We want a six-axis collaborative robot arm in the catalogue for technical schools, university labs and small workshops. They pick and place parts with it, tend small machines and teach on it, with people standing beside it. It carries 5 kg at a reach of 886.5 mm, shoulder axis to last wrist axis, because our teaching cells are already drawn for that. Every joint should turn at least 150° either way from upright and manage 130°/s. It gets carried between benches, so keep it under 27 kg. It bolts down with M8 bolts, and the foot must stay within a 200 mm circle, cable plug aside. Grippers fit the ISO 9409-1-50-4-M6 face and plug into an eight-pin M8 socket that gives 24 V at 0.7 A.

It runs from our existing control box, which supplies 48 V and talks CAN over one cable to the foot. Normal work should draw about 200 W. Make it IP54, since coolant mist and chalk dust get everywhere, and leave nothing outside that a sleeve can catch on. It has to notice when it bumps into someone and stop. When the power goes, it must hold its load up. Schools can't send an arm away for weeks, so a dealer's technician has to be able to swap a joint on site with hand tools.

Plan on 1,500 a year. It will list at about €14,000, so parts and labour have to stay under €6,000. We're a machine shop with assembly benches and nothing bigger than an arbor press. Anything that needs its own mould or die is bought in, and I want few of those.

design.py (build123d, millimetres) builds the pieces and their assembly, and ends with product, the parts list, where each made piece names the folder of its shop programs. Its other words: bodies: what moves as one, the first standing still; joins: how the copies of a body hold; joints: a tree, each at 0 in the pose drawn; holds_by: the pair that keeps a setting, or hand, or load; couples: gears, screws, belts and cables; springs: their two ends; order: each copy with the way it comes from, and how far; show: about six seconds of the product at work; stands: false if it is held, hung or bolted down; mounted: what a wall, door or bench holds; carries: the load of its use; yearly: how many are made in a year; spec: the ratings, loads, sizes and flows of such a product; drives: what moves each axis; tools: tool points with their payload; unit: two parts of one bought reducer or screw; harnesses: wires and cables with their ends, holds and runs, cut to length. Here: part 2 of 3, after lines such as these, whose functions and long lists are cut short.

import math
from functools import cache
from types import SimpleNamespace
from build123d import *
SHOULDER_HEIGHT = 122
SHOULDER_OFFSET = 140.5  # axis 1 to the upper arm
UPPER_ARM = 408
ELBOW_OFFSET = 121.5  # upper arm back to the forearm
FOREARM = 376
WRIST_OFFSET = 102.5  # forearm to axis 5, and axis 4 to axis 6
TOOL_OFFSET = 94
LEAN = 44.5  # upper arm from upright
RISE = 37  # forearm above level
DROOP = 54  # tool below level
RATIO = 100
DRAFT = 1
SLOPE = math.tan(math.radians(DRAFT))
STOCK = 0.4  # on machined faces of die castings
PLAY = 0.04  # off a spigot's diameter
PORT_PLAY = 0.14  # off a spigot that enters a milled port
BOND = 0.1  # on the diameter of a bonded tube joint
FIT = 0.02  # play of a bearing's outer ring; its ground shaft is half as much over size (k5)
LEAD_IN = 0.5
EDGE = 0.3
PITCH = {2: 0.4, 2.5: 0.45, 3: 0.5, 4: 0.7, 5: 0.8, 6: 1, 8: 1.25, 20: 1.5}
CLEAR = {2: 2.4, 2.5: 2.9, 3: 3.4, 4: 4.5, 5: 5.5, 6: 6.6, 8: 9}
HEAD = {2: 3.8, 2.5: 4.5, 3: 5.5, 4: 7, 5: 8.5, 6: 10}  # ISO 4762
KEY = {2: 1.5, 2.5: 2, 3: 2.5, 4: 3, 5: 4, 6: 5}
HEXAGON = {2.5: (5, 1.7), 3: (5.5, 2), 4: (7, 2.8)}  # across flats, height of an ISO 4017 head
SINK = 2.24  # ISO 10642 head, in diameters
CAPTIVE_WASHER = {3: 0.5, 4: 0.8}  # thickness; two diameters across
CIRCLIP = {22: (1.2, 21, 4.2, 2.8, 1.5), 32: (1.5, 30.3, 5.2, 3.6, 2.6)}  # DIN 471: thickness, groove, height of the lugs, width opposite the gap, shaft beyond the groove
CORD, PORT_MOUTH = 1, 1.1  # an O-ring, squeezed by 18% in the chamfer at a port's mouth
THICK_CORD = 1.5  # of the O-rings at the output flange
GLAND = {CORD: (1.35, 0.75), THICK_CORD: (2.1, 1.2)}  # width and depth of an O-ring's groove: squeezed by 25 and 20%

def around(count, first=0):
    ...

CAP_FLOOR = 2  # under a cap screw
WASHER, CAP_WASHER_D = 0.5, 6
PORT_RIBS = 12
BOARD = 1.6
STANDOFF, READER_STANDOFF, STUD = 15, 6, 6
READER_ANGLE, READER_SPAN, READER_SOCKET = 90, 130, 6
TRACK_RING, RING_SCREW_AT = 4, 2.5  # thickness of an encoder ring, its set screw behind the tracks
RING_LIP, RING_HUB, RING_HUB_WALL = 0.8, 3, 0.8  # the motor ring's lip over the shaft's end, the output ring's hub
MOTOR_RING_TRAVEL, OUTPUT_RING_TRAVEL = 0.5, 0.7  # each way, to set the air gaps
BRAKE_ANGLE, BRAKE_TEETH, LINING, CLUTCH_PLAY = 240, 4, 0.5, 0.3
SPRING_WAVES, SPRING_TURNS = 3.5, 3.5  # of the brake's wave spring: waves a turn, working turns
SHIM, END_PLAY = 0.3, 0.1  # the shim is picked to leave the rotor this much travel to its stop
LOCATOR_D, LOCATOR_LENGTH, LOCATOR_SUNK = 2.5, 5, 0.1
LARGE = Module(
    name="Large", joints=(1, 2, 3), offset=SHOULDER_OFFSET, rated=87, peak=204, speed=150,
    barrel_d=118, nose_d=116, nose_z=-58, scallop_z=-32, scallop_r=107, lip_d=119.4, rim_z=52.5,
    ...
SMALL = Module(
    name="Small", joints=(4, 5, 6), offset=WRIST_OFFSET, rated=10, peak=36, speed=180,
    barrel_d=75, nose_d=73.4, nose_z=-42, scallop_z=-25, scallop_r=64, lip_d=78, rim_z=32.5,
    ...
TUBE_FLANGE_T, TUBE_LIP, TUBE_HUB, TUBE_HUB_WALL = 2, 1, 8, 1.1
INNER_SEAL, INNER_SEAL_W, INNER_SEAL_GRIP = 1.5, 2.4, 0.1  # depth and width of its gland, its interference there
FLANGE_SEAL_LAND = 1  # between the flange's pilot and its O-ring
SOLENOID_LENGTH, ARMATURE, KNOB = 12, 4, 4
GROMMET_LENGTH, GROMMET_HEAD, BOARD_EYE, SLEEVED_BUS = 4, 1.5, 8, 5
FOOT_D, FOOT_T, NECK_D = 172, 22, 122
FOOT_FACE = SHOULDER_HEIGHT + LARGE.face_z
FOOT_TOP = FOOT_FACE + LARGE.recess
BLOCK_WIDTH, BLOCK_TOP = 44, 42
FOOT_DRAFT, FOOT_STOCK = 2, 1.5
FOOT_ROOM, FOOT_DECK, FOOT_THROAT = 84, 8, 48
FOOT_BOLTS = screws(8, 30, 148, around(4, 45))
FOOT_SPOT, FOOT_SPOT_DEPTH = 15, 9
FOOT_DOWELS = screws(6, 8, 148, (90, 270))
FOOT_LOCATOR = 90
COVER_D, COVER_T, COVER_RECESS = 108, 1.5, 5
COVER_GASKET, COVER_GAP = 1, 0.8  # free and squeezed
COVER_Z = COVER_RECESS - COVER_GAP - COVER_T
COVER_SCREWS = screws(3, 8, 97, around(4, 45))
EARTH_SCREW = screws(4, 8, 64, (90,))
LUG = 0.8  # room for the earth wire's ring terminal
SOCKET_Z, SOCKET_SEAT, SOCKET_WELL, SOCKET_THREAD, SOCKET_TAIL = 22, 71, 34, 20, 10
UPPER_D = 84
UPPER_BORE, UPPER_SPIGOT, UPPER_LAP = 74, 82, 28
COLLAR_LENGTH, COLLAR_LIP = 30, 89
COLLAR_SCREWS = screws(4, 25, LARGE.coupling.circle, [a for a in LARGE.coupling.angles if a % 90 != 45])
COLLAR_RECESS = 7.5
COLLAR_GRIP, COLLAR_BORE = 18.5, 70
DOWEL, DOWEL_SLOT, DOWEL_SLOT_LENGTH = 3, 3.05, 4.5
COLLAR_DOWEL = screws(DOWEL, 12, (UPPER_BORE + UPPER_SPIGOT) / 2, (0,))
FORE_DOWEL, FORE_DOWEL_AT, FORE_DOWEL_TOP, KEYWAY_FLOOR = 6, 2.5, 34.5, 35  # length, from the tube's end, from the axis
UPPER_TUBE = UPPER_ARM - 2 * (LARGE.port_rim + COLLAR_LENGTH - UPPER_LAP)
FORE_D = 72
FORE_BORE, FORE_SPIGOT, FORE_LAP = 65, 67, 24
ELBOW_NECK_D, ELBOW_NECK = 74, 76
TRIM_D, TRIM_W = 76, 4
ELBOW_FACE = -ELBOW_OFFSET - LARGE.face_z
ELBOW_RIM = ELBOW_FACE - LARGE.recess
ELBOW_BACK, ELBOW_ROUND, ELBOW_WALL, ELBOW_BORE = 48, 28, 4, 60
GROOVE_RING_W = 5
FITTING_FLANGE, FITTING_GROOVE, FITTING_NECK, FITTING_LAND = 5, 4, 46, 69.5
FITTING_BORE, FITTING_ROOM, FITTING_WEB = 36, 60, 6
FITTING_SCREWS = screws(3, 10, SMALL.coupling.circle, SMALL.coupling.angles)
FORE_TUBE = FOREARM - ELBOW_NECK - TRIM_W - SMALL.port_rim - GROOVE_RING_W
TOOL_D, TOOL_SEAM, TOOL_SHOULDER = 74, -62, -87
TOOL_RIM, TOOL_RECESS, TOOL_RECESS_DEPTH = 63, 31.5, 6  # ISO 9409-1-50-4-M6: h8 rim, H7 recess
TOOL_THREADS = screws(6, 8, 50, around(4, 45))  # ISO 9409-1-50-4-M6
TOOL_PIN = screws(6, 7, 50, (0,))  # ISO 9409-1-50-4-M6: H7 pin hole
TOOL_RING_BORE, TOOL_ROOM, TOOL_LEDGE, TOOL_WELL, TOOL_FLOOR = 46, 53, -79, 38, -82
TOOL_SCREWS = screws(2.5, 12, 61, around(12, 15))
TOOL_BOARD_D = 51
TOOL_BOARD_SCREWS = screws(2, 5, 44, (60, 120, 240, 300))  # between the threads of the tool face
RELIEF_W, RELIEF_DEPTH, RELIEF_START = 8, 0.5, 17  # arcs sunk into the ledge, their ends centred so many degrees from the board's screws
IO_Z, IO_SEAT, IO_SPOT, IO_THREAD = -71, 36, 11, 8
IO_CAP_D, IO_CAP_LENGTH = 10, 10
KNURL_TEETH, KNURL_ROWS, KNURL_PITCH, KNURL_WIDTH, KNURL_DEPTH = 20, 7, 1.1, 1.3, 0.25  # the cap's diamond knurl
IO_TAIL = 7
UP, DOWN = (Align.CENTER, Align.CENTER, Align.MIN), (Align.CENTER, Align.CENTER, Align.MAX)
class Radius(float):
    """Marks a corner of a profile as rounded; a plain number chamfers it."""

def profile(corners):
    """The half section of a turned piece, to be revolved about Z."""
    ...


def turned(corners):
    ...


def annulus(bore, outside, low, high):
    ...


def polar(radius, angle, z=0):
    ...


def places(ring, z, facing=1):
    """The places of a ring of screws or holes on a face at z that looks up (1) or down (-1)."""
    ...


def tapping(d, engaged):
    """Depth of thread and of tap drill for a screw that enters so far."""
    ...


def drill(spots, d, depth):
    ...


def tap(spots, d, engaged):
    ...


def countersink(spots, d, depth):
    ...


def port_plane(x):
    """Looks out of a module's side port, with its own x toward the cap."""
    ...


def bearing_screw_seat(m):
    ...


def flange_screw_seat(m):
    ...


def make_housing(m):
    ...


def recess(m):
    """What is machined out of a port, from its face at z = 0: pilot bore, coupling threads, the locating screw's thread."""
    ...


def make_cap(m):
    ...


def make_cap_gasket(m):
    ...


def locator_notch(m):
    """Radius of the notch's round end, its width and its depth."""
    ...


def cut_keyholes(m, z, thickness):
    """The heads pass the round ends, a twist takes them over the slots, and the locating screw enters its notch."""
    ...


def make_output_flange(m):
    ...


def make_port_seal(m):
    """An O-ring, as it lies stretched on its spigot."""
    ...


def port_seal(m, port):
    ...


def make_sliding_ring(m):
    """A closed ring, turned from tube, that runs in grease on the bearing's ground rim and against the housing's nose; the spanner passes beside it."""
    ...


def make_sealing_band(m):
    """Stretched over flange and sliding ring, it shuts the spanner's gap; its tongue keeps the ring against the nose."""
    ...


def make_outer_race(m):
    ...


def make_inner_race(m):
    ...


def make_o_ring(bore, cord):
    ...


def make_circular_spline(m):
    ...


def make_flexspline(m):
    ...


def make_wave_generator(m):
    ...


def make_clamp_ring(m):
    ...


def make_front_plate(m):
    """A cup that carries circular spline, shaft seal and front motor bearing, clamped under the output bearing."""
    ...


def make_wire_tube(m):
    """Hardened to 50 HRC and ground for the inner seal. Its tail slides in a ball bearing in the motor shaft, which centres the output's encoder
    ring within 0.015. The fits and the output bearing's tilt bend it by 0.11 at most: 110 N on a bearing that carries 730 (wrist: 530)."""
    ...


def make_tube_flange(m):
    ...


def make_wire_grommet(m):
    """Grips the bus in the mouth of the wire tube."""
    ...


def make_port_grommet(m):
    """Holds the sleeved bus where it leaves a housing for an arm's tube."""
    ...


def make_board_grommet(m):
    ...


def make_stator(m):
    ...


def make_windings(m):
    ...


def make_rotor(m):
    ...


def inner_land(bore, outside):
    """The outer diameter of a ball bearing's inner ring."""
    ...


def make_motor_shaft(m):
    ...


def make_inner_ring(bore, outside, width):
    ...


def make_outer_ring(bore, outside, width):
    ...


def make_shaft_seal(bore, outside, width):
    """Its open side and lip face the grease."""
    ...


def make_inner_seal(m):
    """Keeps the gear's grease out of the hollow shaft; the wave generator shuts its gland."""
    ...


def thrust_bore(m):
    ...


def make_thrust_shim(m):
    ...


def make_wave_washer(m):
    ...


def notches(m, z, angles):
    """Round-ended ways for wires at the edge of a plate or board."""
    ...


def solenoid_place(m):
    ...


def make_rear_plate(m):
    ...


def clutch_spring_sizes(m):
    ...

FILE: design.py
def make_clutch_spring(m):
    """Flat wire coiled on edge, crest on crest, at its fitted height; the end turns run out flat."""
    top = m.clutch_spring[1] - m.spring_wire
    pitch = top / SPRING_TURNS
    wave = pitch - m.spring_wire - PLAY

    def lift(a):
        return min(top, max(0, pitch * a / 360 - wave * math.sin(math.radians(SPRING_WAVES * a / 2)) ** 2))

    with BuildPart() as spring:
        with BuildLine(mode=Mode.PRIVATE):
            rims = [Spline([polar(d / 2, a, lift(a)) for a in range(0, round(360 * (top + wave) / pitch), 15)]) for d in clutch_spring_sizes(m)]
        add(Solid.extrude(Face.make_surface_from_curves(*rims), (0, 0, m.spring_wire)))
    return spring.part


def pressure_plate_hole(m):
    with BuildSketch() as hole:
        Circle((m.hub_d + CLUTCH_PLAY) / 2)
        Rectangle(m.hub_flats + 0.2, m.brake_d, mode=Mode.INTERSECT)
    return hole.sketch


def make_pressure_plate(m):
    with BuildPart() as plate:
        Cylinder(m.brake_d / 2, m.pressure_t, align=UP)
        extrude(pressure_plate_hole(m), m.pressure_t, mode=Mode.SUBTRACT)
    return plate.part


def make_brake_lining(m):
    return turned(annulus(m.hub_d + CLUTCH_PLAY, m.brake_d, 0, LINING))


def make_circlip(d):
    thickness, groove, lug, back, _ = CIRCLIP[d]
    with BuildPart() as clip:
        with BuildSketch():
            with Locations((0, 0.2 * back)):
                Circle(groove / 2 + 0.8 * back)
            with Locations((0, -groove / 2)):
                Rectangle(3 * lug, 2 * lug)
            Circle(groove / 2 + lug, mode=Mode.INTERSECT)
            Circle(groove / 2, mode=Mode.SUBTRACT)
            Rectangle(lug, d, align=(Align.CENTER, Align.MAX), mode=Mode.SUBTRACT)
            with Locations((0, -math.sqrt((groove + lug) ** 2 / 4 - lug ** 2))), GridLocations(2 * lug, 0, 2, 1):
                Circle(1, mode=Mode.SUBTRACT)  # for the pliers
        extrude(amount=thickness)
    return clip.part


def star_outline(m):
    (root, end, blend), rim, tip = m.tooth, m.brake_d / 2, m.pin_r + m.pin_d / 2
    flare = 2 * (root - end) / (tip - rim)
    with BuildSketch() as star:
        Circle(rim)
        with PolarLocations(0, BRAKE_TEETH):
            Polygon((rim - 2, -(root + flare) / 2), (tip, -end / 2), (tip, end / 2), (rim - 2, (root + flare) / 2), align=None)
        fillet([v for v in star.vertices() if math.hypot(v.X, v.Y) < rim + 0.1], blend)
        fillet([v for v in star.vertices() if math.hypot(v.X, v.Y) > tip], 0.5)
    return star.sketch


def make_brake_star(m):
    """The pin stops only this light star, on a tapered arm that springs: at full speed a large one takes 0.24 J with 1.2 kN and 1180 MPa."""
    with BuildPart() as star:
        extrude(Pos(0, 0, m.star_z) * star_outline(m), m.star_t)
        drill([Pos(0, 0, m.star_top)], m.hub_d + CLUTCH_PLAY, m.star_t)
    return star.part


# The 96 ohm coil pulls in on 48 V for 0.1 s, and then holds on 0.11 A (1.1 W); the motor first backs the star off the pin.
# At 95 C it lifts with 0.9 N (wrist: 0.6) against 0.51 (0.27) of spring and weight, and holds with 3.6 N (1.6) against 0.71 (0.37).
# At full speed the spring throws the pin 1.3 deep between one tooth and the next.
def stroke(m):
    return m.star_t + 1


def make_solenoid(m):
    """Screwed into the rear plate up to its shoulder at z = 0."""
    nose, guide, room, stop, eye = m.rear_z - m.plate_z, m.pin_d + 0.06, m.pin_d + 1.6, stroke(m) + ARMATURE, m.pin_d / 2 + 0.2
    with BuildPart() as body:
        revolve(profile([(guide, nose), (m.solenoid_thread, nose, LEAD_IN), (m.solenoid_thread, 0), (m.solenoid_d, 0), (m.solenoid_d, SOLENOID_LENGTH, LEAD_IN), (eye, SOLENOID_LENGTH),
                         (eye, SOLENOID_LENGTH - 1), (guide, SOLENOID_LENGTH - 1), (guide, stop), (room, stop), (room, 0), (guide, 0)]), Axis.Z)
        with Locations((0, 0, SOLENOID_LENGTH)):
            with PolarLocations(m.solenoid_d / 2, 2, 90):
                Box(2, m.solenoid_d, 3, align=DOWN, mode=Mode.SUBTRACT)  # spanner flats
    return body.part


def make_brake_pin(m):
    """Its tail passes the drive board: with the cap off, lifting the knob frees the joint."""
    tip, low, tail, top = m.star_top + 0.5 - m.plate_z, stroke(m), m.pin_d / 2, m.cap_top - m.cap_roof - 2 - m.plate_z
    return turned([(0, tip), (m.pin_d, tip, EDGE), (m.pin_d, low), (m.pin_d + 1.5, low), (m.pin_d + 1.5, low + ARMATURE), (tail, low + ARMATURE),
                   (tail, top - KNOB), (m.knob_d, top - KNOB, EDGE), (m.knob_d, top, LEAD_IN), (0, top)])


def make_brake_spring(m):
    return turned(annulus(m.pin_d - 0.7, m.pin_d - 0.2, 0, SOLENOID_LENGTH - 1 - stroke(m) - ARMATURE))


# ---------------------------------------------------------------- encoders and boards
# The two rings carry like tracks and face the encoder board, the motor's from below and the output's from above. Each has its read
# head on its own side of the board, at head_r, midway between master and nonius track. Neither ring has a shoulder: with the board
# screwed down, each slides up to a 0.4 feeler laid on its head, and its set screw is nipped to 0.04 N m in threadlocker. The heads read to 0.6.
def make_encoder_ring(corners, screw, d):
    with BuildPart() as ring:
        revolve(profile(corners), Axis.Z)
        with Locations(screw):
            Cylinder(d / 2, max(corner[0] for corner in corners), align=UP, mode=Mode.SUBTRACT)
    return ring.part


def ring_screw_axes(m):
    """From the joint's axis outward along the set screws of the motor's ring and the output's."""
    return [Rot(0, 0, m.ring_screw_angle) * Location((0, 0, z), (0, 90, 0)) for z in (m.track_z - RING_SCREW_AT, m.output_track_z + RING_SCREW_AT)]


def make_motor_encoder_ring(m):
    bore, hub, lip = m.rear[0] + 1.5 * FIT, inner_land(*m.rear[:2]) - 0.2, m.tube_d + 3.5
    start, low, floor = m.washer_z + MOTOR_RING_TRAVEL, m.track_z - TRACK_RING, m.track_z - RING_LIP
    return make_encoder_ring([(bore, start, EDGE), (hub, start), (hub, low), (m.track_d, low), (m.track_d, m.track_z), (lip, m.track_z), (lip, floor), (bore, floor)],
                             ring_screw_axes(m)[0], m.ring_screw[0])


def make_output_encoder_ring(m):
    hub, start, back = m.tube_d + 2 * RING_HUB_WALL, m.output_track_z - RING_HUB, m.output_track_z + TRACK_RING
    return make_encoder_ring([(m.tube_d, start, 0.2), (hub, start), (hub, m.output_track_z), (m.track_d, m.output_track_z), (m.track_d, back), (m.tube_d, back)],
                             ring_screw_axes(m)[1], m.ring_screw[0])


def encoder_board_outline(m):
    with BuildSketch() as sector:
        Circle(m.reader_d / 2)
        Circle(m.tube_d / 2 + RING_HUB_WALL + 0.5, mode=Mode.SUBTRACT)
        Polygon((0, 0), *[polar(m.reader_d, READER_ANGLE + k * READER_SPAN / 2) for k in (-1, 0, 1)], align=None, mode=Mode.INTERSECT)
        fillet(sector.vertices(), 1)
    return sector.sketch


def make_encoder_board(m):
    with BuildPart() as board:
        extrude(encoder_board_outline(m), BOARD)
        drill(places(m.reader_screws, BOARD), m.reader_screws.d + 0.2, BOARD)
    return board.part


def drive_board_outline(m):
    way = notches(m, 0, (m.bus_angle,))
    with BuildSketch() as disc:
        Circle(m.board_d / 2)
        Circle(BOARD_EYE / 2, mode=Mode.SUBTRACT)
        add(way, mode=Mode.SUBTRACT)
        with Locations(polar(m.pin_r, BRAKE_ANGLE)):
            Circle(m.knob_d / 2 + 0.5, mode=Mode.SUBTRACT)
        if m is LARGE:  # the motor's leads come round the edge to their terminal
            with Locations(polar(m.board_d / 2 + m.notch / 4, m.leads_angle)):
                Circle(m.notch / 2 + 2, mode=Mode.SUBTRACT)
    return disc.sketch


def make_drive_board(m):
    with BuildPart() as board:
        extrude(drive_board_outline(m), BOARD)
        drill(places(m.cap_screws, BOARD), m.cap_screws.d + 0.2, BOARD)
    return board.part


# ---------------------------------------------------------------- foot
FOOT_PORT = Location((0, 0, FOOT_FACE), (0, 0, FOOT_LOCATOR))
SOCKET_PLACE = Location((SOCKET_SEAT, 0, SOCKET_Z), (0, 90, 0))
COVER_SCREW_DEPTH = COVER_SCREWS.length - COVER_T - COVER_GAP


def foot_skin():
    """The casting's outside, with stock under the sole."""
    lean = 2 * math.tan(math.radians(FOOT_DRAFT))
    sole = FOOT_D + lean * FOOT_T / 2
    with BuildPart() as block:
        with BuildSketch(Plane.XY.offset(FOOT_T / 2)):
            with Locations((FOOT_D / 2 - 20, 0)):
                Rectangle(50, BLOCK_WIDTH)
            Circle(FOOT_D / 2 - 0.5, mode=Mode.INTERSECT)
            fillet(vertices().group_by(Axis.Y)[0] + vertices().group_by(Axis.Y)[-1], 3)
        extrude(amount=BLOCK_TOP - FOOT_T / 2, taper=FOOT_DRAFT)
        fillet(block.faces().sort_by(Axis.Z)[-1].edges(), 1)
    with BuildPart() as skin:
        neck = lean * (FOOT_TOP - FOOT_T) / 2
        revolve(profile([(0, -FOOT_STOCK), (sole + lean * FOOT_STOCK, -FOOT_STOCK), (sole - lean * FOOT_T, FOOT_T, Radius(1)), (NECK_D + neck, FOOT_T, Radius(3)),
                         (NECK_D - neck, FOOT_TOP, Radius(1.5)), (0, FOOT_TOP)]), Axis.Z)
        add(block.part)
    return skin.part


def foot_rooms():
    """The cast hollows: the wiring room from below, the pilot recess from above"""
    lean, deck, face = 2 * math.tan(math.radians(FOOT_DRAFT + 1)), FOOT_FACE - FOOT_DECK, FOOT_FACE + FOOT_STOCK
    pilot = LARGE.spigot_d - 2 * FOOT_STOCK
    return (turned([(0, -FOOT_STOCK), (FOOT_ROOM, -FOOT_STOCK), (FOOT_ROOM - lean * deck, deck, Radius(3)), (FOOT_THROAT + lean * FOOT_DECK, deck, Radius(2)), (FOOT_THROAT, face), (0, face)]),
            turned([(0, face), (pilot - lean * LARGE.recess, face, Radius(1.5)), (pilot, FOOT_TOP), (0, FOOT_TOP)]))


def make_foot():
    with BuildPart() as foot:
        add(foot_skin())
        add(foot_rooms(), mode=Mode.SUBTRACT)
        split(bisect_by=Plane.XY, keep=Keep.TOP)
        with Locations(FOOT_PORT):
            add(recess(LARGE), mode=Mode.SUBTRACT)
        Cylinder(COVER_D / 2 + 0.5, COVER_RECESS, align=UP, mode=Mode.SUBTRACT)
        tap(places(COVER_SCREWS, COVER_RECESS, -1), COVER_SCREWS.d, COVER_SCREW_DEPTH)
        drill(places(FOOT_BOLTS, FOOT_T), CLEAR[FOOT_BOLTS.d], FOOT_T)
        drill(places(FOOT_BOLTS, FOOT_T), FOOT_SPOT, FOOT_SPOT_DEPTH)
        drill(places(FOOT_DOWELS, 0, -1), FOOT_DOWELS.d, FOOT_DOWELS.length)
        drill(places(EARTH_SCREW, FOOT_FACE), EARTH_SCREW.d, FOOT_DECK)
        with Locations(SOCKET_PLACE):
            Cylinder(SOCKET_WELL / 2, FOOT_D, align=UP, mode=Mode.SUBTRACT)
        drill([SOCKET_PLACE], SOCKET_THREAD, tapping(SOCKET_THREAD, SOCKET_TAIL)[0])
        drill([SOCKET_PLACE], SOCKET_THREAD - PITCH[SOCKET_THREAD], SOCKET_SEAT)
    return foot.part


def make_foot_cover():
    with BuildPart() as cover:
        Cylinder(COVER_D / 2, COVER_T, align=UP)
        drill(places(COVER_SCREWS, COVER_T), CLEAR[COVER_SCREWS.d], COVER_T)
    return cover.part


def make_foot_gasket():
    with BuildPart() as gasket:
        revolve(profile(annulus(FOOT_ROOM, COVER_D, 0, COVER_GASKET)), Axis.Z)
        drill(places(COVER_SCREWS, COVER_GASKET), CLEAR[COVER_SCREWS.d], COVER_GASKET)
    return gasket.part


def make_socket(thread, tail, flange, barrel, length, pins):
    """A round panel socket that screws into the wall up to z = 0, with its pins inside a threaded barrel."""
    with BuildPart() as socket:
        revolve(profile([(0, -tail), (thread, -tail, LEAD_IN), (thread, 0), (flange, 0), (flange, 2.5, EDGE), (barrel, 2.5), (barrel, length, EDGE),
                         (0.78 * barrel, length), (0.78 * barrel, 3), (0, 3)]), Axis.Z)
        with PolarLocations(flange / 2, 2):
            Box(1, flange, 2.5, align=UP, mode=Mode.SUBTRACT)  # spanner flats
        with Locations((0, 0, 3)):
            with PolarLocations(barrel / 4, pins):
                Cylinder(barrel / 24, length - 5, align=UP)
    return socket.part


# ---------------------------------------------------------------- upper arm and forearm
def collar_profile():
    """From the port's face at z = 0: spigot, full shoulder, hollow flare down to the tube."""
    rim, top, seat = LARGE.recess + EDGE, LARGE.recess + COLLAR_LENGTH, LARGE.recess + COLLAR_LENGTH - UPPER_LAP
    return [(COLLAR_BORE, 0, LEAD_IN), (LARGE.spigot_d - PORT_PLAY, 0, LEAD_IN), (LARGE.spigot_d - PORT_PLAY, rim), (LARGE.port_d, rim, EDGE), (LARGE.port_d, rim + 10, Radius(16)),
            (COLLAR_LIP + 1.5, top - 4.5, Radius(9)), (COLLAR_LIP, top, EDGE), (UPPER_SPIGOT, top, LEAD_IN), (UPPER_SPIGOT, seat), (COLLAR_BORE, seat, LEAD_IN)]


def cut_locator_notch(m):
    end, width, depth = locator_notch(m)
    with Locations((end, 0, 0)):
        Cylinder(width / 2, depth, align=UP, mode=Mode.SUBTRACT)
        Box(6, width, depth, align=(Align.MIN, Align.CENTER, Align.MIN), mode=Mode.SUBTRACT)


def make_collar():
    with BuildPart() as collar:
        revolve(profile(collar_profile()), Axis.Z)
        drill(places(COLLAR_SCREWS, COLLAR_GRIP), CLEAR[COLLAR_SCREWS.d], COLLAR_GRIP)
        drill(places(COLLAR_SCREWS, COLLAR_GRIP, -1), COLLAR_RECESS, COLLAR_LENGTH)
        drill(places(COLLAR_DOWEL, 0, -1), DOWEL, COLLAR_DOWEL.length)
        cut_locator_notch(LARGE)
    return collar.part


def upper_tube_profile():
    spigot, far = UPPER_SPIGOT - BOND, UPPER_TUBE
    return [(UPPER_BORE, 0, LEAD_IN), (spigot, 0, 1), (spigot, UPPER_LAP + 0.1), (UPPER_D, UPPER_LAP + 0.1), (UPPER_D, far - UPPER_LAP - 0.1), (spigot, far - UPPER_LAP - 0.1), (spigot, far, 1), (UPPER_BORE, far, LEAD_IN)]


def make_upper_arm_tube():
    with BuildPart() as tube:
        revolve(profile(upper_tube_profile()), Axis.Z)
        with BuildSketch(port_plane(0)):  # a slot in each end for its collar's dowel
            with Locations((0, 0), (UPPER_TUBE, 0)):
                SlotCenterToCenter(2 * DOWEL_SLOT_LENGTH, DOWEL_SLOT)
        extrude(amount=UPPER_D, mode=Mode.SUBTRACT)
    return tube.part


ELBOW_PORT = Location((0, 0, ELBOW_FACE), (0, 180, 0))
ELBOW_DOWEL = Pos(ELBOW_NECK + TRIM_W + FORE_DOWEL_AT, 0, FORE_DOWEL_TOP)
FITTING_DOWEL = Location((FORE_DOWEL_TOP, 0, SMALL.recess + GROOVE_RING_W + FORE_DOWEL_AT), (0, 90, 0))


@cache
def elbow_skin():
    """A domed drum on the elbow's flange with a neck along x for the forearm."""
    with BuildPart() as skin:
        with Locations(Rot(0, 0, 180)):
            add(turned([(0, ELBOW_RIM), (LARGE.port_d, ELBOW_RIM), (LARGE.port_d, ELBOW_BACK - 1, Radius(ELBOW_ROUND)), (0, ELBOW_BACK)]))
        with Locations(port_plane(0)):
            Cylinder(ELBOW_NECK_D / 2, ELBOW_NECK + STOCK, align=UP, rotation=(0, 0, 180))
        fillet(skin.edges().filter_by(GeomType.BSPLINE), 4)
        with Locations(port_plane(ELBOW_NECK)):
            add(turned([(0, STOCK), (ELBOW_NECK_D, STOCK), (FORE_SPIGOT + 2 * STOCK, 2 * STOCK), (FORE_SPIGOT + 2 * STOCK, FORE_LAP + TRIM_W), (0, FORE_LAP + TRIM_W)]))
    return skin.part


@cache
def elbow_rooms():
    """What the drum's slide and the neck's slide leave hollow"""
    face, inside, roof = ELBOW_FACE - STOCK, LARGE.spigot_d - 2.4, ELBOW_BACK - ELBOW_WALL
    with BuildPart() as drum:
        revolve(profile([(0, face), (inside, face), (inside - 2 * SLOPE * (roof - face), roof, Radius(ELBOW_ROUND - ELBOW_WALL)), (0, roof)]), Axis.Z)
        with BuildSketch(Plane.XY.offset(face)):  # screw bosses, which run up the wall as ribs
            with PolarLocations(LARGE.coupling.circle / 2 + 5, PORT_RIBS, LARGE.coupling.angles[0]):
                SlotCenterToCenter(10, 2 * LARGE.coupling.d)
        extrude(amount=roof - face, taper=-0.6 * DRAFT, mode=Mode.SUBTRACT)
        with BuildSketch(Plane.XY.offset(ELBOW_RIM)):
            Circle(LARGE.spigot_d / 2 - STOCK)
        extrude(amount=face - ELBOW_RIM, taper=2 * DRAFT)
    end = ELBOW_NECK + TRIM_W + FORE_LAP
    with BuildPart() as neck:
        with BuildSketch(Plane((end, 0, 0), x_dir=(0, 0, 1), z_dir=(-1, 0, 0))):
            Circle(ELBOW_BORE / 2 + 1)
        extrude(amount=end - 30, taper=DRAFT)
    return drum.part, neck.part


def make_elbow():
    end, spigot = FORE_LAP + TRIM_W, FORE_SPIGOT - BOND
    with BuildPart() as elbow:
        add(elbow_skin())
        for room in elbow_rooms():
            add(room, mode=Mode.SUBTRACT)
        with Locations(ELBOW_PORT):
            add(recess(LARGE), mode=Mode.SUBTRACT)
        with Locations(port_plane(ELBOW_NECK)):
            add(turned([(spigot, 0), (ELBOW_NECK_D + 4, 0), (ELBOW_NECK_D + 4, end), (spigot - 2 * LEAD_IN, end), (spigot, end - LEAD_IN)]), mode=Mode.SUBTRACT)
        drill([ELBOW_DOWEL], DOWEL, FORE_DOWEL)
    return elbow.part


def trim_ring_profile():
    return [(FORE_SPIGOT, 0, EDGE), (TRIM_D, 0, Radius(1.2)), (TRIM_D, TRIM_W, Radius(1.2)), (FORE_SPIGOT, TRIM_W, EDGE)]


def make_trim_ring():
    return turned(trim_ring_profile())


def forearm_tube_profile():
    lap, far = FORE_LAP + 1, FORE_TUBE
    return [(FORE_SPIGOT, 0, LEAD_IN), (FORE_D, 0, EDGE), (FORE_D, far, EDGE), (FORE_SPIGOT, far, LEAD_IN), (FORE_SPIGOT, far - lap), (FORE_BORE, far - lap - 1), (FORE_BORE, lap + 1), (FORE_SPIGOT, lap)]


def make_forearm_tube():
    with BuildPart() as tube:
        revolve(profile(forearm_tube_profile()), Axis.Z)
        with BuildSketch(Plane.XY, Plane.XY.offset(FORE_TUBE - DOWEL_SLOT_LENGTH)):  # a keyway inside each end for its spigot's dowel
            with Locations((KEYWAY_FLOOR - 2, 0)):
                RectangleRounded(4, DOWEL_SLOT, 0.75)
        extrude(amount=DOWEL_SLOT_LENGTH, mode=Mode.SUBTRACT)
    return tube.part


def wrist_fitting_profile():
    """From the face of the fourth joint's port at z = 0, before the groove is cut."""
    spigot, web, shoulder = SMALL.spigot_d - PORT_PLAY, FITTING_FLANGE + FITTING_GROOVE, SMALL.recess + GROOVE_RING_W
    return [(FITTING_BORE, 0, LEAD_IN), (spigot, 0, LEAD_IN), (spigot, web), (FITTING_LAND, web), (FITTING_LAND, shoulder), (FORE_SPIGOT - BOND, shoulder),
            (FORE_SPIGOT - BOND, shoulder + FORE_LAP, EDGE), (FITTING_ROOM, shoulder + FORE_LAP, LEAD_IN), (FITTING_ROOM, web + FITTING_WEB), (FITTING_BORE, web + FITTING_WEB, LEAD_IN)]


def make_wrist_fitting():
    """Bonded in the forearm. The fourth joint twists onto its keyholes, and the spanner works in its groove."""
    with BuildPart() as fitting:
        revolve(profile(wrist_fitting_profile()), Axis.Z)
        revolve(profile(annulus(FITTING_NECK, FORE_D, FITTING_FLANGE, FITTING_FLANGE + FITTING_GROOVE)), Axis.Z, mode=Mode.SUBTRACT)
        cut_keyholes(SMALL, 0, FITTING_FLANGE)
        drill([FITTING_DOWEL], DOWEL, FORE_DOWEL)
    return fitting.part


def make_groove_ring():
    """Squeezed between port and tube, with its tongue in the wrist fitting's groove."""
    low, high, web, tongue = SMALL.recess - LEAD_IN, SMALL.recess + GROOVE_RING_W + LEAD_IN, FITTING_FLANGE + FITTING_GROOVE, SMALL.spigot_d - 2.5
    return turned([(tongue, FITTING_FLANGE), (FITTING_LAND, FITTING_FLANGE), (FITTING_LAND, low), (SMALL.port_d, low, Radius(0.5)), (SMALL.port_d, high, Radius(0.5)),
                   (FITTING_LAND, high), (FITTING_LAND, web), (tongue, web)])


# ---------------------------------------------------------------- tool end
IO_PLACE = Location((IO_SEAT, 0, IO_Z), (0, 90, 0))


def tool_ring_profile():
    rim = SMALL.face_z + SMALL.recess
    return [(TOOL_RING_BORE, TOOL_SEAM - 1.5, EDGE), (TOOL_ROOM - PLAY, TOOL_SEAM - 1.5, EDGE), (TOOL_ROOM - PLAY, TOOL_SEAM), (TOOL_D, TOOL_SEAM, EDGE), (TOOL_D, rim, EDGE),
            (SMALL.spigot_d, rim, PORT_MOUTH), (SMALL.spigot_d, SMALL.face_z), (TOOL_RING_BORE, SMALL.face_z, LEAD_IN)]


def make_tool_ring():
    floor = SMALL.face_z - TOOL_SEAM
    with BuildPart() as ring:
        revolve(profile(tool_ring_profile()), Axis.Z)
        drill(places(SMALL.coupling, SMALL.face_z), SMALL.coupling.d, floor)
        countersink(places(TOOL_SCREWS, SMALL.face_z), TOOL_SCREWS.d, floor)
        drill([Location((TOOL_D / 2, 0, SMALL.face_z + SMALL.locator_z), (0, 90, 0))], LOCATOR_D, 4)
    return ring.part


def tool_body_profile():
    face, floor = -TOOL_OFFSET, TOOL_RECESS_DEPTH - TOOL_OFFSET
    return [(0, floor), (TOOL_RECESS, floor), (TOOL_RECESS, face, LEAD_IN), (TOOL_RIM - 0.02, face, LEAD_IN), (TOOL_RIM - 0.02, TOOL_SHOULDER), (TOOL_D, TOOL_SHOULDER, 2), (TOOL_D, TOOL_SEAM, EDGE),
            (TOOL_ROOM, TOOL_SEAM, LEAD_IN), (TOOL_ROOM, TOOL_LEDGE), (TOOL_WELL, TOOL_LEDGE), (TOOL_WELL, TOOL_FLOOR), (0, TOOL_FLOOR)]


TOOL_SCREW_DEPTH = TOOL_SCREWS.length - (SMALL.face_z - TOOL_SEAM)


def ledge_reliefs():
    """From and to which angle the ledge is sunk: the board lies on the lands round its screws, with its tracks clear of the metal."""
    angles = TOOL_BOARD_SCREWS.angles
    return [(a + RELIEF_START, b - RELIEF_START) for a, b in zip(angles, (*angles[1:], angles[0] + 360))]


def make_tool_body():
    with BuildPart() as body:
        revolve(profile(tool_body_profile()), Axis.Z)
        with BuildSketch(Plane.XY.offset(TOOL_LEDGE)):
            for start, end in ledge_reliefs():
                with BuildLine(mode=Mode.PRIVATE) as arc:
                    CenterArc((0, 0), TOOL_BOARD_SCREWS.circle / 2, start, end - start)
                SlotArc(arc.edge(), RELIEF_W)
        extrude(amount=-RELIEF_DEPTH, mode=Mode.SUBTRACT)
        tap(places(TOOL_THREADS, -TOOL_OFFSET, -1), TOOL_THREADS.d, TOOL_THREADS.length)
        drill(places(TOOL_PIN, -TOOL_OFFSET, -1), TOOL_PIN.d, TOOL_PIN.length)
        tap(places(TOOL_SCREWS, TOOL_SEAM), TOOL_SCREWS.d, TOOL_SCREW_DEPTH)
        tap(places(TOOL_BOARD_SCREWS, TOOL_LEDGE), TOOL_BOARD_SCREWS.d, TOOL_BOARD_SCREWS.length - BOARD)
        with Locations(IO_PLACE):
            Cylinder(IO_SPOT / 2, 2, align=UP, mode=Mode.SUBTRACT)
        drill([IO_PLACE], IO_THREAD, 12)
    return body.part


def make_tool_board():
    with BuildPart() as board:
        Cylinder(TOOL_BOARD_D / 2, BOARD, align=UP)
        drill(places(TOOL_BOARD_SCREWS, BOARD), TOOL_BOARD_SCREWS.d + 0.2, BOARD)
    return board.part


def make_socket_cap():
    root = IO_CAP_D - 2 * KNURL_DEPTH
    with BuildPart() as tooth:
        with BuildSketch(Plane.YZ.offset(root / 2 - 0.05)):
            Polygon((KNURL_WIDTH / 2, 0), (0, KNURL_PITCH), (-KNURL_WIDTH / 2, 0), (0, -KNURL_PITCH))
        extrude(amount=KNURL_DEPTH + 0.05, taper=45)
    with BuildPart() as cap:
        revolve(profile([(IO_THREAD, 0), (root, 0, EDGE), (root, IO_CAP_LENGTH, 0.6), (0, IO_CAP_LENGTH), (0, IO_CAP_LENGTH - 2), (IO_THREAD, IO_CAP_LENGTH - 2)]), Axis.Z)
        with Locations([Pos(0, 0, EDGE + (row + 1) * KNURL_PITCH) * Rot(0, 0, a) for row in range(KNURL_ROWS) for a in around(KNURL_TEETH, row * 180 / KNURL_TEETH)]):
            add(tooth.part)
    return cap.part


# ---------------------------------------------------------------- standard parts
@cache
def make_screw(standard, d, length):
    with BuildPart() as screw:
        Cylinder(d / 2, length, align=DOWN)
        chamfer(screw.edges().sort_by(Axis.Z)[0], 0.12 * d)
        top, key = 0, 0.6 * d
        if standard == "ISO4762":
            top, key = d, KEY[d]
            Cylinder(HEAD[d] / 2, top, align=UP)
            chamfer(screw.edges().sort_by(Axis.Z)[-1], 0.1 * d)
        elif standard == "ISO7380":
            top = 0.55 * d
            Cone(0.95 * d, 0.5 * d, top, align=UP)
        elif standard == "ISO10642":
            Cone(d / 2, SINK * d / 2, (SINK - 1) * d / 2, align=DOWN)
        elif standard == "ISO4026":
            key = 0.5 * d
        with BuildSketch(Plane.XY.offset(top)):
            RegularPolygon(HEXAGON[d][0] / 2 if standard == "ISO4017" else key / 2, 6, major_radius=False, rotation=30)
        if standard == "ISO4017":
            extrude(amount=HEXAGON[d][1])
        else:
            extrude(amount=-0.45 * d, mode=Mode.SUBTRACT)
    return screw.part


@cache
def make_coupling_screw(d, length):
    """A hexagon screw whose captive washer stands on z = 0."""
    washer, (flats, head) = CAPTIVE_WASHER[d], HEXAGON[d]
    with BuildPart() as screw:
        revolve(profile([(0, washer - length), (d, washer - length, 0.12 * d), (d, 0), (2 * d, 0), (2 * d, washer), (0, washer)]), Axis.Z)
        with BuildSketch(Plane.XY.offset(washer)):
            RegularPolygon(flats / 2, 6, major_radius=False, rotation=30)
        extrude(amount=head)
    return screw.part


def make_dowel(d, length):
    return turned([(0, 0), (d, 0, EDGE), (d, length, EDGE), (0, length)])

def make_washer(d, outside):
    return turned(annulus(d + 0.2, outside, 0, WASHER))


def standoff_depth(length):
    return min(STUD, length - 1.5)


@cache
def make_standoff(d, length):
    with BuildPart() as standoff:
        with BuildSketch():
            RegularPolygon(HEXAGON[d][0] / 2, 6, major_radius=False, rotation=30)
        extrude(amount=length)
        Cylinder(d / 2, STUD, align=DOWN)
        chamfer(standoff.edges().sort_by(Axis.Z)[0], EDGE)
        drill([Pos(0, 0, length)], d, standoff_depth(length))
    return standoff.part


# ---------------------------------------------------------------- the pose
X, Y, Z = Vector(1, 0, 0), Vector(0, 1, 0), Vector(0, 0, 1)
ALONG_UPPER = Z.rotate(Axis.Y, LEAN)
ALONG_FORE = (-X).rotate(Axis.Y, RISE)
ALONG_TOOL = (-Y).rotate(Axis.X, DROOP)
SHOULDER = Z * SHOULDER_HEIGHT - Y * SHOULDER_OFFSET
ELBOW = SHOULDER + ALONG_UPPER * UPPER_ARM
WRIST = ELBOW + Y * ELBOW_OFFSET + ALONG_FORE * FOREARM


def frame(origin, x, z):
    return Plane(origin, x_dir=x, z_dir=z).location


# joint: origin, toward the port, toward the cap, toward the flange's locating screw
AXES = {1: (Z * SHOULDER_HEIGHT, -Y, Z, polar(1, FOOT_LOCATOR)),
        2: (SHOULDER, ALONG_UPPER, -Y, Z),
        3: (ELBOW, -ALONG_UPPER, -Y, -ALONG_FORE),
        4: (WRIST, -ALONG_FORE, Y, X),
        5: (WRIST - Y * WRIST_OFFSET, Y, X, -ALONG_TOOL),
        6: (WRIST - (X + Y) * WRIST_OFFSET, X, -ALONG_TOOL, -X)}
HOUSING = {j: frame(at, port, cap) for j, (at, port, cap, _) in AXES.items()}
OUTPUT = {j: frame(at, locator, cap) for j, (at, _, cap, locator) in AXES.items()}
MODULE = {j: m for m in (LARGE, SMALL) for j in m.joints}
PORT = {j: HOUSING[j] * port_plane(m.port_face).location for j, m in MODULE.items()}
ELBOW_PLACE = frame(ELBOW + Y * ELBOW_OFFSET, ALONG_FORE, Y)
FROM_HOME = {1: 0, 2: -LEAN, 3: 90 + LEAN - RISE, 4: -RISE, 5: DROOP, 6: 0}
# joint: name, the link with its housing, the link with its output
JOINTS = {1: ("base", "shoulder link", "foot"), 2: ("shoulder", "upper arm", "shoulder link"), 3: ("elbow", "upper arm", "forearm"),
          4: ("wrist 1", "forearm", "first wrist link"), 5: ("wrist 2", "first wrist link", "second wrist link"), 6: ("wrist 3", "second wrist link", "tool end")}
LINKS = ["foot", "shoulder link", "upper arm", "forearm", "first wrist link", "second wrist link", "tool end"]


def point(place, *at):
    return [round(v, 3) for v in (place * Pos(*at)).position]


def way(place, *along):
    return [round(v, 6) for v in (place * Pos(Vector(*along).normalized())).position - place.position]


# ---------------------------------------------------------------- parts list
GREY, BLACK, ANODISED = "#4b4b4d paint", "#2b2b2c paint", "black anodised"
WROUGHT, DIE_CAST = "aluminium 6061-T6", "aluminium A380"


def made(material, finish, **more):
    return {"material": material, "finish": finish, **more}


def bought(name, material, finish, grams, **more):
    return {"bought": name, "material": material, "finish": finish, "grams": grams, **more}


def thread(male, d, place, length, pitch=None):
    return {"male": male, "d": d, "pitch": pitch or PITCH[d], "from": point(place, 0, 0, 0), "to": point(place, 0, 0, -length)}


def item(entry, shape, on="housing", at=(Location(),)):
    """A line of the parts list: what it is, its function with its sizes, what carries it, and its places there."""
    return SimpleNamespace(entry=entry, shape=shape, on=on, at=list(at))


def screwed(ring, z, facing, on="housing", standard="ISO4762", finish="blackened steel"):
    return item({"bought": f"{standard} M{ring.d}x{ring.length}", "finish": finish}, (make_screw, standard, ring.d, ring.length), on, places(ring, z, facing))


def coupling_screws(ring, z, on="housing"):
    name = f"hexagon screw M{ring.d}x{ring.length}, 10.9, with captive hardened washer, ISO 10644"
    threads = [thread(True, ring.d, Location(), ring.length - CAPTIVE_WASHER[ring.d])]
    return item(bought(name, "alloy steel", "blackened steel", {3: 1.1, 4: 2.7}[ring.d], threads=threads), (make_coupling_screw, ring.d, ring.length), on, places(ring, z))


def dowel(length, *at):
    return item({"bought": f"ISO2338 {DOWEL}x{length}"}, (make_dowel, DOWEL, length), at=at)


def o_ring(bore, cord, on, z, squeeze=0):
    """squeeze: by how much a radial gland is shallower than the cord, which is drawn in its middle."""
    grams = round(0.003 * (bore + cord) * cord ** 2, 2)
    return item(bought(f"O-ring {bore} x {cord}, NBR 70", "rubber NBR", "black rubber", grams), (make_o_ring, bore - squeeze, cord), on, [Pos(0, 0, z)])


def standoffs(ring, z, length):
    threads = [thread(True, ring.d, Location(), STUD), thread(False, ring.d, Pos(0, 0, length), standoff_depth(length))]
    name = f"male-female hexagon standoff M{ring.d} x {length} + {STUD}, {HEXAGON[ring.d][0]} across flats, brass"
    return item(bought(name, "brass", "nickel", round(0.075 * ring.d * length, 1), threads=threads), (make_standoff, ring.d, length), at=places(ring, z))


def locator(m, port):
    return port * Location((m.port_d / 2 - LOCATOR_SUNK, 0, m.locator_z), (0, 90, 0))


@cache
def module_parts(m):
    size = 0 if m is LARGE else 1
    gear = f"strain wave reducer, hollow high-torque cup set {m.gear_size}, {RATIO} to 1, {m.rated} N m rated, {m.peak} N m peak"
    motor = f"frameless servo motor {m.stator_d} x {m.stack}, bore {m.rotor_bore}, 48 V {m.watts} W {m.amps} A, " + ("2.1 N m at 3000 rpm", "0.42 N m at 3800 rpm")[size]
    rollers = f"sealed crossed roller bearing for cup set {m.gear_size}, {m.bearing_d} x {m.bearing_w}, bolted rings"
    front, rear, tail = ("sealed thin section ball bearing {}, {} x {} x {}".format(name, *sizes) for name, sizes in ((m.front_name, m.front), (m.rear_name, m.rear), (m.tail_name, m.tail)))
    solenoid = "tubular pull solenoid {} mm with locking pin, release knob and spring of {} to {} N, 96 ohm, 48 V at 6% duty, 1.5 W without end".format(m.solenoid_d, *m.pin_spring)
    race_threads = [*(thread(False, m.flange_screws.d, p, m.race_thread + 1) for p in places(m.flange_screws, m.bearing_z, -1)),
                    *(thread(False, m.boss_screws.d, p, m.boss_z - m.bearing_z - 1) for p in places(m.boss_screws, m.boss_z))]
    tracks = f"magnetic nonius encoder ring {m.track_d}, {m.pole_pairs} and {m.pole_pairs - 1} pole pairs"
    (screw_d, screw_length), (free, fitted, newtons) = m.ring_screw, m.clutch_spring
    ring_screws = [axis * Pos(0, 0, seat / 2 + screw_length) for axis, seat in zip(ring_screw_axes(m), (m.rear[0] + FIT / 2, m.tube_d - FIT))]
    ring_threads = [[thread(False, screw_d, place, screw_length)] for place in ring_screws]
    set_screw = {"bought": f"ISO4026 M{screw_d}x{screw_length}"}, (make_screw, "ISO4026", screw_d, screw_length)
    spring = "crest-to-crest wave spring, {} x {}, free height {}, {} N at {}".format(*clutch_spring_sizes(m), free, newtons, fitted)
    return {
        "housing": item(made(DIE_CAST, GREY), (make_housing, m)),
        "cap": item(made(DIE_CAST, BLACK), (make_cap, m)),
        "cap gasket": item(made("foam", "black foam"), (make_cap_gasket, m), at=[m.rim.location]),
        "cap washer": item(bought(f"nylon sealing washer M3, 3.2 x {CAP_WASHER_D} x {WASHER}", "PA6", "black plastic", 0.01), (make_washer, m.cap_screws.d, CAP_WASHER_D), at=places(m.cap_screws, m.post_top + CAP_FLOOR)),
        "cap screw": screwed(m.cap_screws, m.post_top + CAP_FLOOR + WASHER, 1),
        "output flange": item(made(WROUGHT, ANODISED), (make_output_flange, m), "output"),
        "flange screw": screwed(m.flange_screws, flange_screw_seat(m), -1, "output"),
        "coupling screw": coupling_screws(m.coupling, m.flange_z, "output"),
        "locating screw": item({"bought": f"ISO4026 M{LOCATOR_D}x{LOCATOR_LENGTH}"}, (make_screw, "ISO4026", LOCATOR_D, LOCATOR_LENGTH), "output", [locator(m, Pos(0, 0, m.face_z))]),
        "port seal": item(bought(f"O-ring {m.spigot_d - 1} x {CORD}, NBR 70", "rubber NBR", "black rubber", (0.3, 0.2)[size]), (make_port_seal, m), "output", [port_seal(m, Pos(0, 0, m.face_z))]),
        # band and sliding ring turn with the flange, held only by the band's tension
        "sliding ring": item(made("acetal (POM)", "black plastic"), (make_sliding_ring, m), "output"),
        "sealing band": item(made("rubber NBR", "#333334 rubber"), (make_sealing_band, m), "output"),
        "output bearing outer ring": item(bought(rollers, "bearing steel", "ground steel", (450, 119)[size]), (make_outer_race, m)),
        "output bearing inner ring": item(bought(rollers, "bearing steel", "ground steel", (486, 106)[size], threads=race_threads), (make_inner_race, m), "output"),
        "flange seal": o_ring(m.pilot_d + 2 * FLANGE_SEAL_LAND, THICK_CORD, "output", m.bearing_z + GLAND[THICK_CORD][1] / 2),
        "plate seal": o_ring(m.race_pilot, CORD, "housing", m.carrier_z - GLAND[CORD][1] / 2),
        "tube seal": o_ring(m.tube_d, THICK_CORD, "output", m.face_z + TUBE_HUB + GLAND[THICK_CORD][0] / 2, THICK_CORD - GLAND[THICK_CORD][1]),
        "bearing screw": screwed(m.bearing_screws, bearing_screw_seat(m), -1),
        "circular spline": item(bought(gear, "ductile iron", "grey steel", (166, 39)[size]), (make_circular_spline, m)),
        "spline screw": screwed(m.spline_screws, m.spline_z, -1),
        "flexspline": item(bought(gear, "alloy steel", "bright steel", (82, 17)[size]), (make_flexspline, m), "output"),
        "clamp ring": item(made("stainless steel 304", "steel"), (make_clamp_ring, m), "output", [Pos(0, 0, m.boss_z + m.boss_t)]),
        "flexspline screw": screwed(m.boss_screws, m.boss_z + m.boss_t + m.clamp_t, 1, "output"),
        "wave generator": item(bought(gear, "bearing steel", "bright steel", (167, 27)[size]), (make_wave_generator, m), "rotor"),
        "wave generator screw": screwed(m.cam_screws, m.spline_z, -1, "rotor"),
        "front plate": item(made(WROUGHT, "aluminium"), (make_front_plate, m)),
        "shaft seal": item(bought("rotary shaft seal {} x {} x {}, nbr".format(*m.seal), "rubber NBR", "black rubber", (9, 2.5)[size]), (make_shaft_seal, *m.seal), at=[Pos(0, 0, m.seal_z)]),
        "front bearing outer ring": item(bought(front, "bearing steel", "ground steel", (16, 3.8)[size]), (make_outer_ring, *m.front), at=[Pos(0, 0, m.front_z)]),
        "front bearing inner ring": item(bought(front, "bearing steel", "ground steel", (13, 3.3)[size]), (make_inner_ring, *m.front), "rotor", [Pos(0, 0, m.front_z)]),
        "rear bearing outer ring": item(bought(rear, "bearing steel", "ground steel", (13, 3.2)[size]), (make_outer_ring, *m.rear), at=[Pos(0, 0, m.rear_z)]),
        "rear bearing inner ring": item(bought(rear, "bearing steel", "ground steel", (11, 2.7)[size]), (make_inner_ring, *m.rear), "rotor", [Pos(0, 0, m.rear_z)]),
        "wave washer": item(bought(f"wave spring washer for bearing {m.rear_name}, free height 1.8, {(60, 40)[size]} N", "spring steel", "blackened steel", (1.3, 0.6)[size], flexible=True), (make_wave_washer, m), at=[Pos(0, 0, m.washer_z + SHIM)]),
        "thrust shim": item(bought(f"shim ring {thrust_bore(m):g} x {m.rear[1] - 0.1} x {SHIM}", "spring steel", "steel", (0.9, 0.4)[size]), (make_thrust_shim, m), at=[Pos(0, 0, m.washer_z)]),
        "stator": item(bought(motor, "laminated silicon steel", "steel", (291, 69)[size]), (make_stator, m)),
        "windings": item(bought(motor, "copper, potted", "copper", (170, 43)[size]), (make_windings, m)),
        "rotor": item(bought(motor, "steel ring with neodymium magnets", "nickel", (191, 49)[size]), (make_rotor, m), "rotor"),
        "motor shaft": item(made("steel C45", "bright steel"), (make_motor_shaft, m), "rotor"),
        "tail bearing outer ring": item(bought(tail, "bearing steel", "ground steel", (3.2, 1.7)[size]), (make_outer_ring, *m.tail), "rotor", [Pos(0, 0, m.guide_z)]),
        "tail bearing inner ring": item(bought(tail, "bearing steel", "ground steel", (2.7, 1.4)[size]), (make_inner_ring, *m.tail), "output", [Pos(0, 0, m.guide_z)]),
        "inner seal": item(bought(f"spring-energised PTFE rotary lip seal {m.tube_d} x {m.tube_d + 2 * INNER_SEAL:g} x {INNER_SEAL_W}", "PTFE", "black plastic", (0.4, 0.25)[size]), (make_inner_seal, m), "rotor", [Pos(0, 0, m.shaft_z)]),
        "wire tube": item(made("stainless steel 420", "ground steel"), (make_wire_tube, m), "output"),
        "tube flange": item(made(WROUGHT, "aluminium"), (make_tube_flange, m), "output"),
        "tube screw": screwed(m.tube_screws, m.face_z, -1, "output", "ISO10642", "steel"),
        "wire grommet": item(made("silicone", "white rubber"), (make_wire_grommet, m), "output", [Pos(0, 0, m.face_z)]),
        "rear plate": item(made(WROUGHT, "aluminium"), (make_rear_plate, m)),
        "plate screw": screwed(m.plate_screws, m.plate_z, 1),
        "clutch spring": item(bought(spring, "spring steel", "steel", (6, 1.3)[size], flexible=True), (make_clutch_spring, m), "rotor", [Pos(0, 0, m.spring_z)]),
        "pressure plate": item(made("spring steel", "steel"), (make_pressure_plate, m), "rotor", [Pos(0, 0, m.clutch_z), Pos(0, 0, m.star_top + LINING)]),
        "brake lining": item(bought(f"dry friction washer {m.hub_d + CLUTCH_PLAY} x {m.brake_d} x {LINING}, friction 0.35", "phenolic friction material", "brown plastic", (0.5, 0.2)[size]),
                             (make_brake_lining, m), "rotor", [Pos(0, 0, m.star_z - LINING), Pos(0, 0, m.star_top)]),
        "brake star": item(made("spring steel", "steel"), (make_brake_star, m), "star"),
        "brake circlip": item(bought(f"shaft circlip DIN 471 {m.hub_d} x {CIRCLIP[m.hub_d][0]}", "spring steel", "blackened steel", (2.9, 1.3)[size], flexible=True), (make_circlip, m.hub_d), "rotor", [Pos(0, 0, m.clip_z)]),
        "solenoid": item(bought(solenoid, "steel", "zinc steel", (14, 7)[size], threads=[thread(True, m.solenoid_thread, Location(), m.plate_z - m.rear_z)]), (make_solenoid, m), at=[solenoid_place(m)]),
        "brake pin": item(bought(solenoid, "hardened steel", "bright steel", (5.7, 2.1)[size]), (make_brake_pin, m), "pin", [solenoid_place(m)]),
        "brake spring": item(bought(solenoid, "spring steel", "steel", 0.05, flexible=True), (make_brake_spring, m), at=[solenoid_place(m) * Pos(0, 0, stroke(m) + ARMATURE)]),
        "motor encoder ring": item(bought(f"{tracks}, on a hub, bore {m.rear[0]}", "aluminium, bonded ferrite", "dark grey plastic", (23, 6)[size], threads=ring_threads[0]), (make_motor_encoder_ring, m), "rotor"),
        "motor ring screw": item(*set_screw, "rotor", ring_screws[:1]),
        "output encoder ring": item(bought(f"{tracks}, bore {m.tube_d}", "aluminium, bonded ferrite", "black plastic", (23, 6)[size], threads=ring_threads[1]), (make_output_encoder_ring, m), "output"),
        "output ring screw": item(*set_screw, "output", ring_screws[1:]),
        "encoder standoff": standoffs(m.reader_screws, m.plate_z, READER_STANDOFF),
        "encoder board": item(made("FR4", "green"), (make_encoder_board, m), at=[Pos(0, 0, m.reader_z)]),
        "encoder screw": screwed(m.reader_screws, m.reader_z + BOARD, 1),
        "board standoff": standoffs(m.cap_screws, m.plate_z, STANDOFF),
        "drive board": item(made("FR4", "green"), (make_drive_board, m), at=[Pos(0, 0, m.board_z)]),
        "board grommet": item(bought(f"rubber grommet for an {BOARD_EYE} mm hole, {BOARD_EYE} x {m.bundle}, {BOARD} mm panel", "rubber", "black rubber", 0.25), (make_board_grommet, m), at=[Pos(0, 0, m.board_z)]),
        "cap standoff": standoffs(m.cap_screws, m.board_z + BOARD, m.post),
    }


def on_link(link, place, line):
    return [(link, place * p) for p in line.at]


def parts_list():
    """Every piece by name: its entry, its function, and the body and place of each copy."""
    parts = {}
    for m in (LARGE, SMALL):
        for name, line in module_parts(m).items():
            spots = []
            for j in m.joints:
                joint, housing, output = JOINTS[j]
                body = {"housing": housing, "output": output, "rotor": f"{joint} rotor", "star": f"{joint} brake star", "pin": f"{joint} brake pin"}[line.on]
                spots += on_link(body, (OUTPUT if line.on == "output" else HOUSING)[j], line)
            parts[f"{m.name} {name}"] = (line, spots)

    def enter(name, line, link, *frames):
        parts[name] = (line, [spot for place in frames or [Location()] for spot in on_link(link, place, line)])

    # the coupling sleeve of the controller cable's plug stands 14 out of the foot's well, where the fingers turn it
    base_socket = bought("circular panel socket M20, 3 power and 2 signal pins with solder cups, 250 V 25 A, IP67, for a plug with a coupling sleeve 25 long", "brass, nickel plated", "nickel", 38, threads=[thread(True, SOCKET_THREAD, Location(), SOCKET_TAIL)])
    io_socket = bought("circular panel socket M8, 8 pins on flying leads, 30 V 1.5 A, IP67", "brass, nickel plated", "nickel", 5, threads=[thread(True, IO_THREAD, Location(), IO_TAIL, 1), thread(True, IO_THREAD, Pos(0, 0, 9), 6.5, 1)])
    io_cap = bought("knurled metal dust cap for an M8 socket", "aluminium", "aluminium", 1, threads=[thread(False, IO_THREAD, Pos(0, 0, IO_CAP_LENGTH - 2), IO_CAP_LENGTH - 2, 1)])
    enter("Foot", item(made("aluminium A356", BLACK), (make_foot,)), "foot")
    enter("Foot cover", item(made("aluminium 5052-H32", "aluminium"), (make_foot_cover,)), "foot", Pos(0, 0, COVER_Z))
    enter("Foot gasket", item(made("rubber NBR", "black rubber"), (make_foot_gasket,)), "foot", Pos(0, 0, COVER_RECESS - COVER_GASKET))
    enter("Foot cover screw", screwed(COVER_SCREWS, COVER_Z, -1, standard="ISO7380"), "foot")
    enter("Earth screw", screwed(EARTH_SCREW, FOOT_FACE - FOOT_DECK - LUG, -1, finish="zinc steel"), "foot")
    enter("Base socket", item(base_socket, (make_socket, SOCKET_THREAD, SOCKET_TAIL, 25, 20, 13, 5)), "foot", SOCKET_PLACE)
    enter("Collar", item(made(WROUGHT, "#38383a paint"), (make_collar,)), "upper arm", PORT[2], PORT[3])
    enter("Collar screw", screwed(COLLAR_SCREWS, COLLAR_GRIP, 1), "upper arm", PORT[2], PORT[3])
    enter("Collar dowel", dowel(COLLAR_DOWEL.length, *places(COLLAR_DOWEL, 0.2)), "upper arm", PORT[2], PORT[3])
    enter("Upper arm tube", item(made(WROUGHT, GREY), (make_upper_arm_tube,)), "upper arm", PORT[2] * Pos(0, 0, LARGE.recess + COLLAR_LENGTH - UPPER_LAP))
    enter("Elbow", item(made(DIE_CAST, GREY), (make_elbow,)), "forearm", ELBOW_PLACE)
    enter("Trim ring", item(made(WROUGHT, ANODISED), (make_trim_ring,)), "forearm", ELBOW_PLACE * port_plane(ELBOW_NECK).location)
    enter("Forearm tube", item(made(WROUGHT, GREY), (make_forearm_tube,)), "forearm", ELBOW_PLACE * port_plane(ELBOW_NECK + TRIM_W).location)
    enter("Forearm dowel", dowel(FORE_DOWEL, Pos(0, 0, -FORE_DOWEL)), "forearm", ELBOW_PLACE * ELBOW_DOWEL, PORT[4] * FITTING_DOWEL)
    enter("Wrist fitting", item(made(WROUGHT, ANODISED), (make_wrist_fitting,)), "forearm", PORT[4])
    enter("Wrist fitting screw", coupling_screws(FITTING_SCREWS, FITTING_FLANGE), "forearm", PORT[4])
    enter("Groove ring", item(made("rubber NBR", "#333334 rubber"), (make_groove_ring,)), "forearm", PORT[4])
    enter("Tool ring", item(made(WROUGHT, ANODISED), (make_tool_ring,)), "tool end", OUTPUT[6])
    enter("Tool ring screw", screwed(TOOL_SCREWS, SMALL.face_z, 1, standard="ISO10642", finish="steel"), "tool end", OUTPUT[6])
    enter("Tool body", item(made(WROUGHT, ANODISED), (make_tool_body,)), "tool end", OUTPUT[6])
    enter("Tool board", item(made("FR4", "green"), (make_tool_board,)), "tool end", OUTPUT[6] * Pos(0, 0, TOOL_LEDGE))
    enter("Tool board screw", screwed(TOOL_BOARD_SCREWS, TOOL_LEDGE + BOARD, 1, finish="steel"), "tool end", OUTPUT[6])
    enter("Tool socket", item(io_socket, (make_socket, IO_THREAD, IO_TAIL, 9.5, IO_THREAD, 9, 8)), "tool end", OUTPUT[6] * IO_PLACE)
    enter("Tool socket cap", item(io_cap, (make_socket_cap,)), "tool end", OUTPUT[6] * IO_PLACE * Pos(0, 0, 2.5))
    for j, link in ((2, "upper arm"), (3, "upper arm"), (4, "forearm")):  # the collars and the wrist fitting are clocked like a flange
        m = MODULE[j]
        parts[f"{m.name} locating screw"][1].append((link, locator(m, PORT[j])))
        parts.setdefault(f"{m.name} port grommet", (item(made("rubber NBR", "black rubber"), (make_port_grommet, m)), []))[1].append((link, PORT[j]))
    parts["Large port seal"][1].extend(("upper arm", port_seal(LARGE, PORT[j])) for j in (2, 3))
    return parts


PARTS = parts_list()


def copies(name):
    line, spots = PARTS[name]
    piece = line.shape[0](*line.shape[1:])
    return [place * piece for _, place in spots]


def every(name):
    return [f"{name}-{k + 1}" for k in range(len(PARTS[name][1]))]


def of(j, name):
    """The copies of a module's piece in joint j."""
    m = MODULE[j]
    count, first = len(module_parts(m)[name].at), m.joints.index(j)
    return every(f"{m.name} {name}")[first * count:(first + 1) * count]


def one(j, name):
    return of(j, name)[0]


def port_grommet_of(j):
    return {2: "Large port grommet-1", 3: "Large port grommet-2", 4: "Small port grommet-1"}[j]


# ---------------------------------------------------------------- order of assembly
# Neutral silicone is wiped into the tool ring's seam and round the collar screws' heads once the screws are tight.
# Every screw goes in with medium threadlocker. Socket cap screws are 12.9 and hexagon screws 10.9; at a friction of 0.15 each ring
# of them that takes a gear's output torque carries over 340 N m in a large joint and 49 N m in a small one.
def put(names, direction, travel=40, **more):
    return {"put": [names] if isinstance(names, str) else names, "from": [round(v, 6) for v in direction], "travel": travel, **more}


def module_steps(j):
    """Builds joint j aside, up to its drive board. The rotor's slip torque is measured, and its three bearings are pressed home by their tight rings,
    before it goes into the stator on a guide mandrel. The front plate then slides on by hand, toward its seat; nothing is pressed in the housing."""
    rear, radial, plates, linings = AXES[j][2], polar(1, MODULE[j].ring_screw_angle), of(j, "pressure plate"), of(j, "brake lining")

    def fit(side, *names, travel=150):
        return put([copy for name in names for copy in ([f"{name} {j}"] if name[0] == "@" else of(j, name))], rear * side, travel)

    def group(name, first, *steps):
        return {"group": f"{name} {j}", "steps": [{"put": [one(j, piece) for piece in first]}, *steps]}

    return [
        group("rotor", ["motor shaft"], fit(1, "rotor"), fit(1, "clutch spring"), *(put(copy, rear) for copy in (plates[0], linings[0], one(j, "brake star"), linings[1], plates[1])),
              {"put": of(j, "brake circlip"), "in_place": "opened"}, fit(-1, "front bearing inner ring", "front bearing outer ring"), fit(1, "rear bearing inner ring", "rear bearing outer ring"),
              fit(1, "tail bearing inner ring", "tail bearing outer ring"), fit(-1, "inner seal"), fit(1, "thrust shim"), fit(1, "wave washer"), fit(1, "rear plate")),
        group("wire tube", ["tube flange"], fit(1, "wire tube"), fit(1, "tube seal")),
        group("front plate", ["front plate"], fit(-1, "shaft seal"), fit(-1, "circular spline"), fit(-1, "spline screw"), fit(-1, "plate seal")),
        group("output", ["output bearing inner ring", "output bearing outer ring"], fit(1, "flexspline"), fit(1, "clamp ring"), fit(1, "flexspline screw")),
        group("joint", ["housing"], fit(-1, "stator", "windings"), fit(1, "@rotor"), fit(1, "plate screw"), fit(-1, "@front plate"), fit(-1, "wave generator"), fit(-1, "wave generator screw"),
              fit(-1, "@output"), fit(-1, "bearing screw"), fit(-1, "sliding ring"), fit(-1, "flange seal"), fit(-1, "output flange"), fit(-1, "flange screw"), fit(-1, "port seal"),
              fit(-1, "@wire tube"), fit(-1, "tube screw"), fit(-1, "wire grommet"), fit(1, "motor encoder ring"), fit(1, "encoder standoff"), fit(1, "encoder board"), fit(1, "encoder screw"),
              put(of(j, "motor ring screw"), way(HOUSING[j], *radial)), fit(1, "output encoder ring"), put(of(j, "output ring screw"), way(OUTPUT[j], *radial)),
              fit(1, "solenoid", "brake pin", "brake spring"), fit(1, "board standoff"),
              fit(1, "drive board"), {"put": of(j, "board grommet"), "in_place": "opened"}, fit(1, "cap standoff"), *port_steps(j)),
    ]


def port_steps(j):
    """What goes into joint j's port on the bench."""
    out, neighbours = AXES[j][1], {1: 2, 5: 4, 6: 5}
    if j in neighbours:
        return [put(of(neighbours[j], "coupling screw"), out)]
    return [put(port_grommet_of(j), out), *([put(every("Wrist fitting screw"), out)] if j == 4 else [])]


def coupled(j, group, side):
    """Heads through the keyholes, a twist, the locating screw; then an open torque spanner tightens the heads from the side.
    side: 1 if the flange comes to the port, -1 if the port comes to the flange."""
    at, _, axis, locator_way = AXES[j]
    return [put(group, axis * side, turn={"at": list(at), "axis": list(axis), "angle": -side * MODULE[j].twist}), put(of(j, "locating screw"), locator_way, 12)]
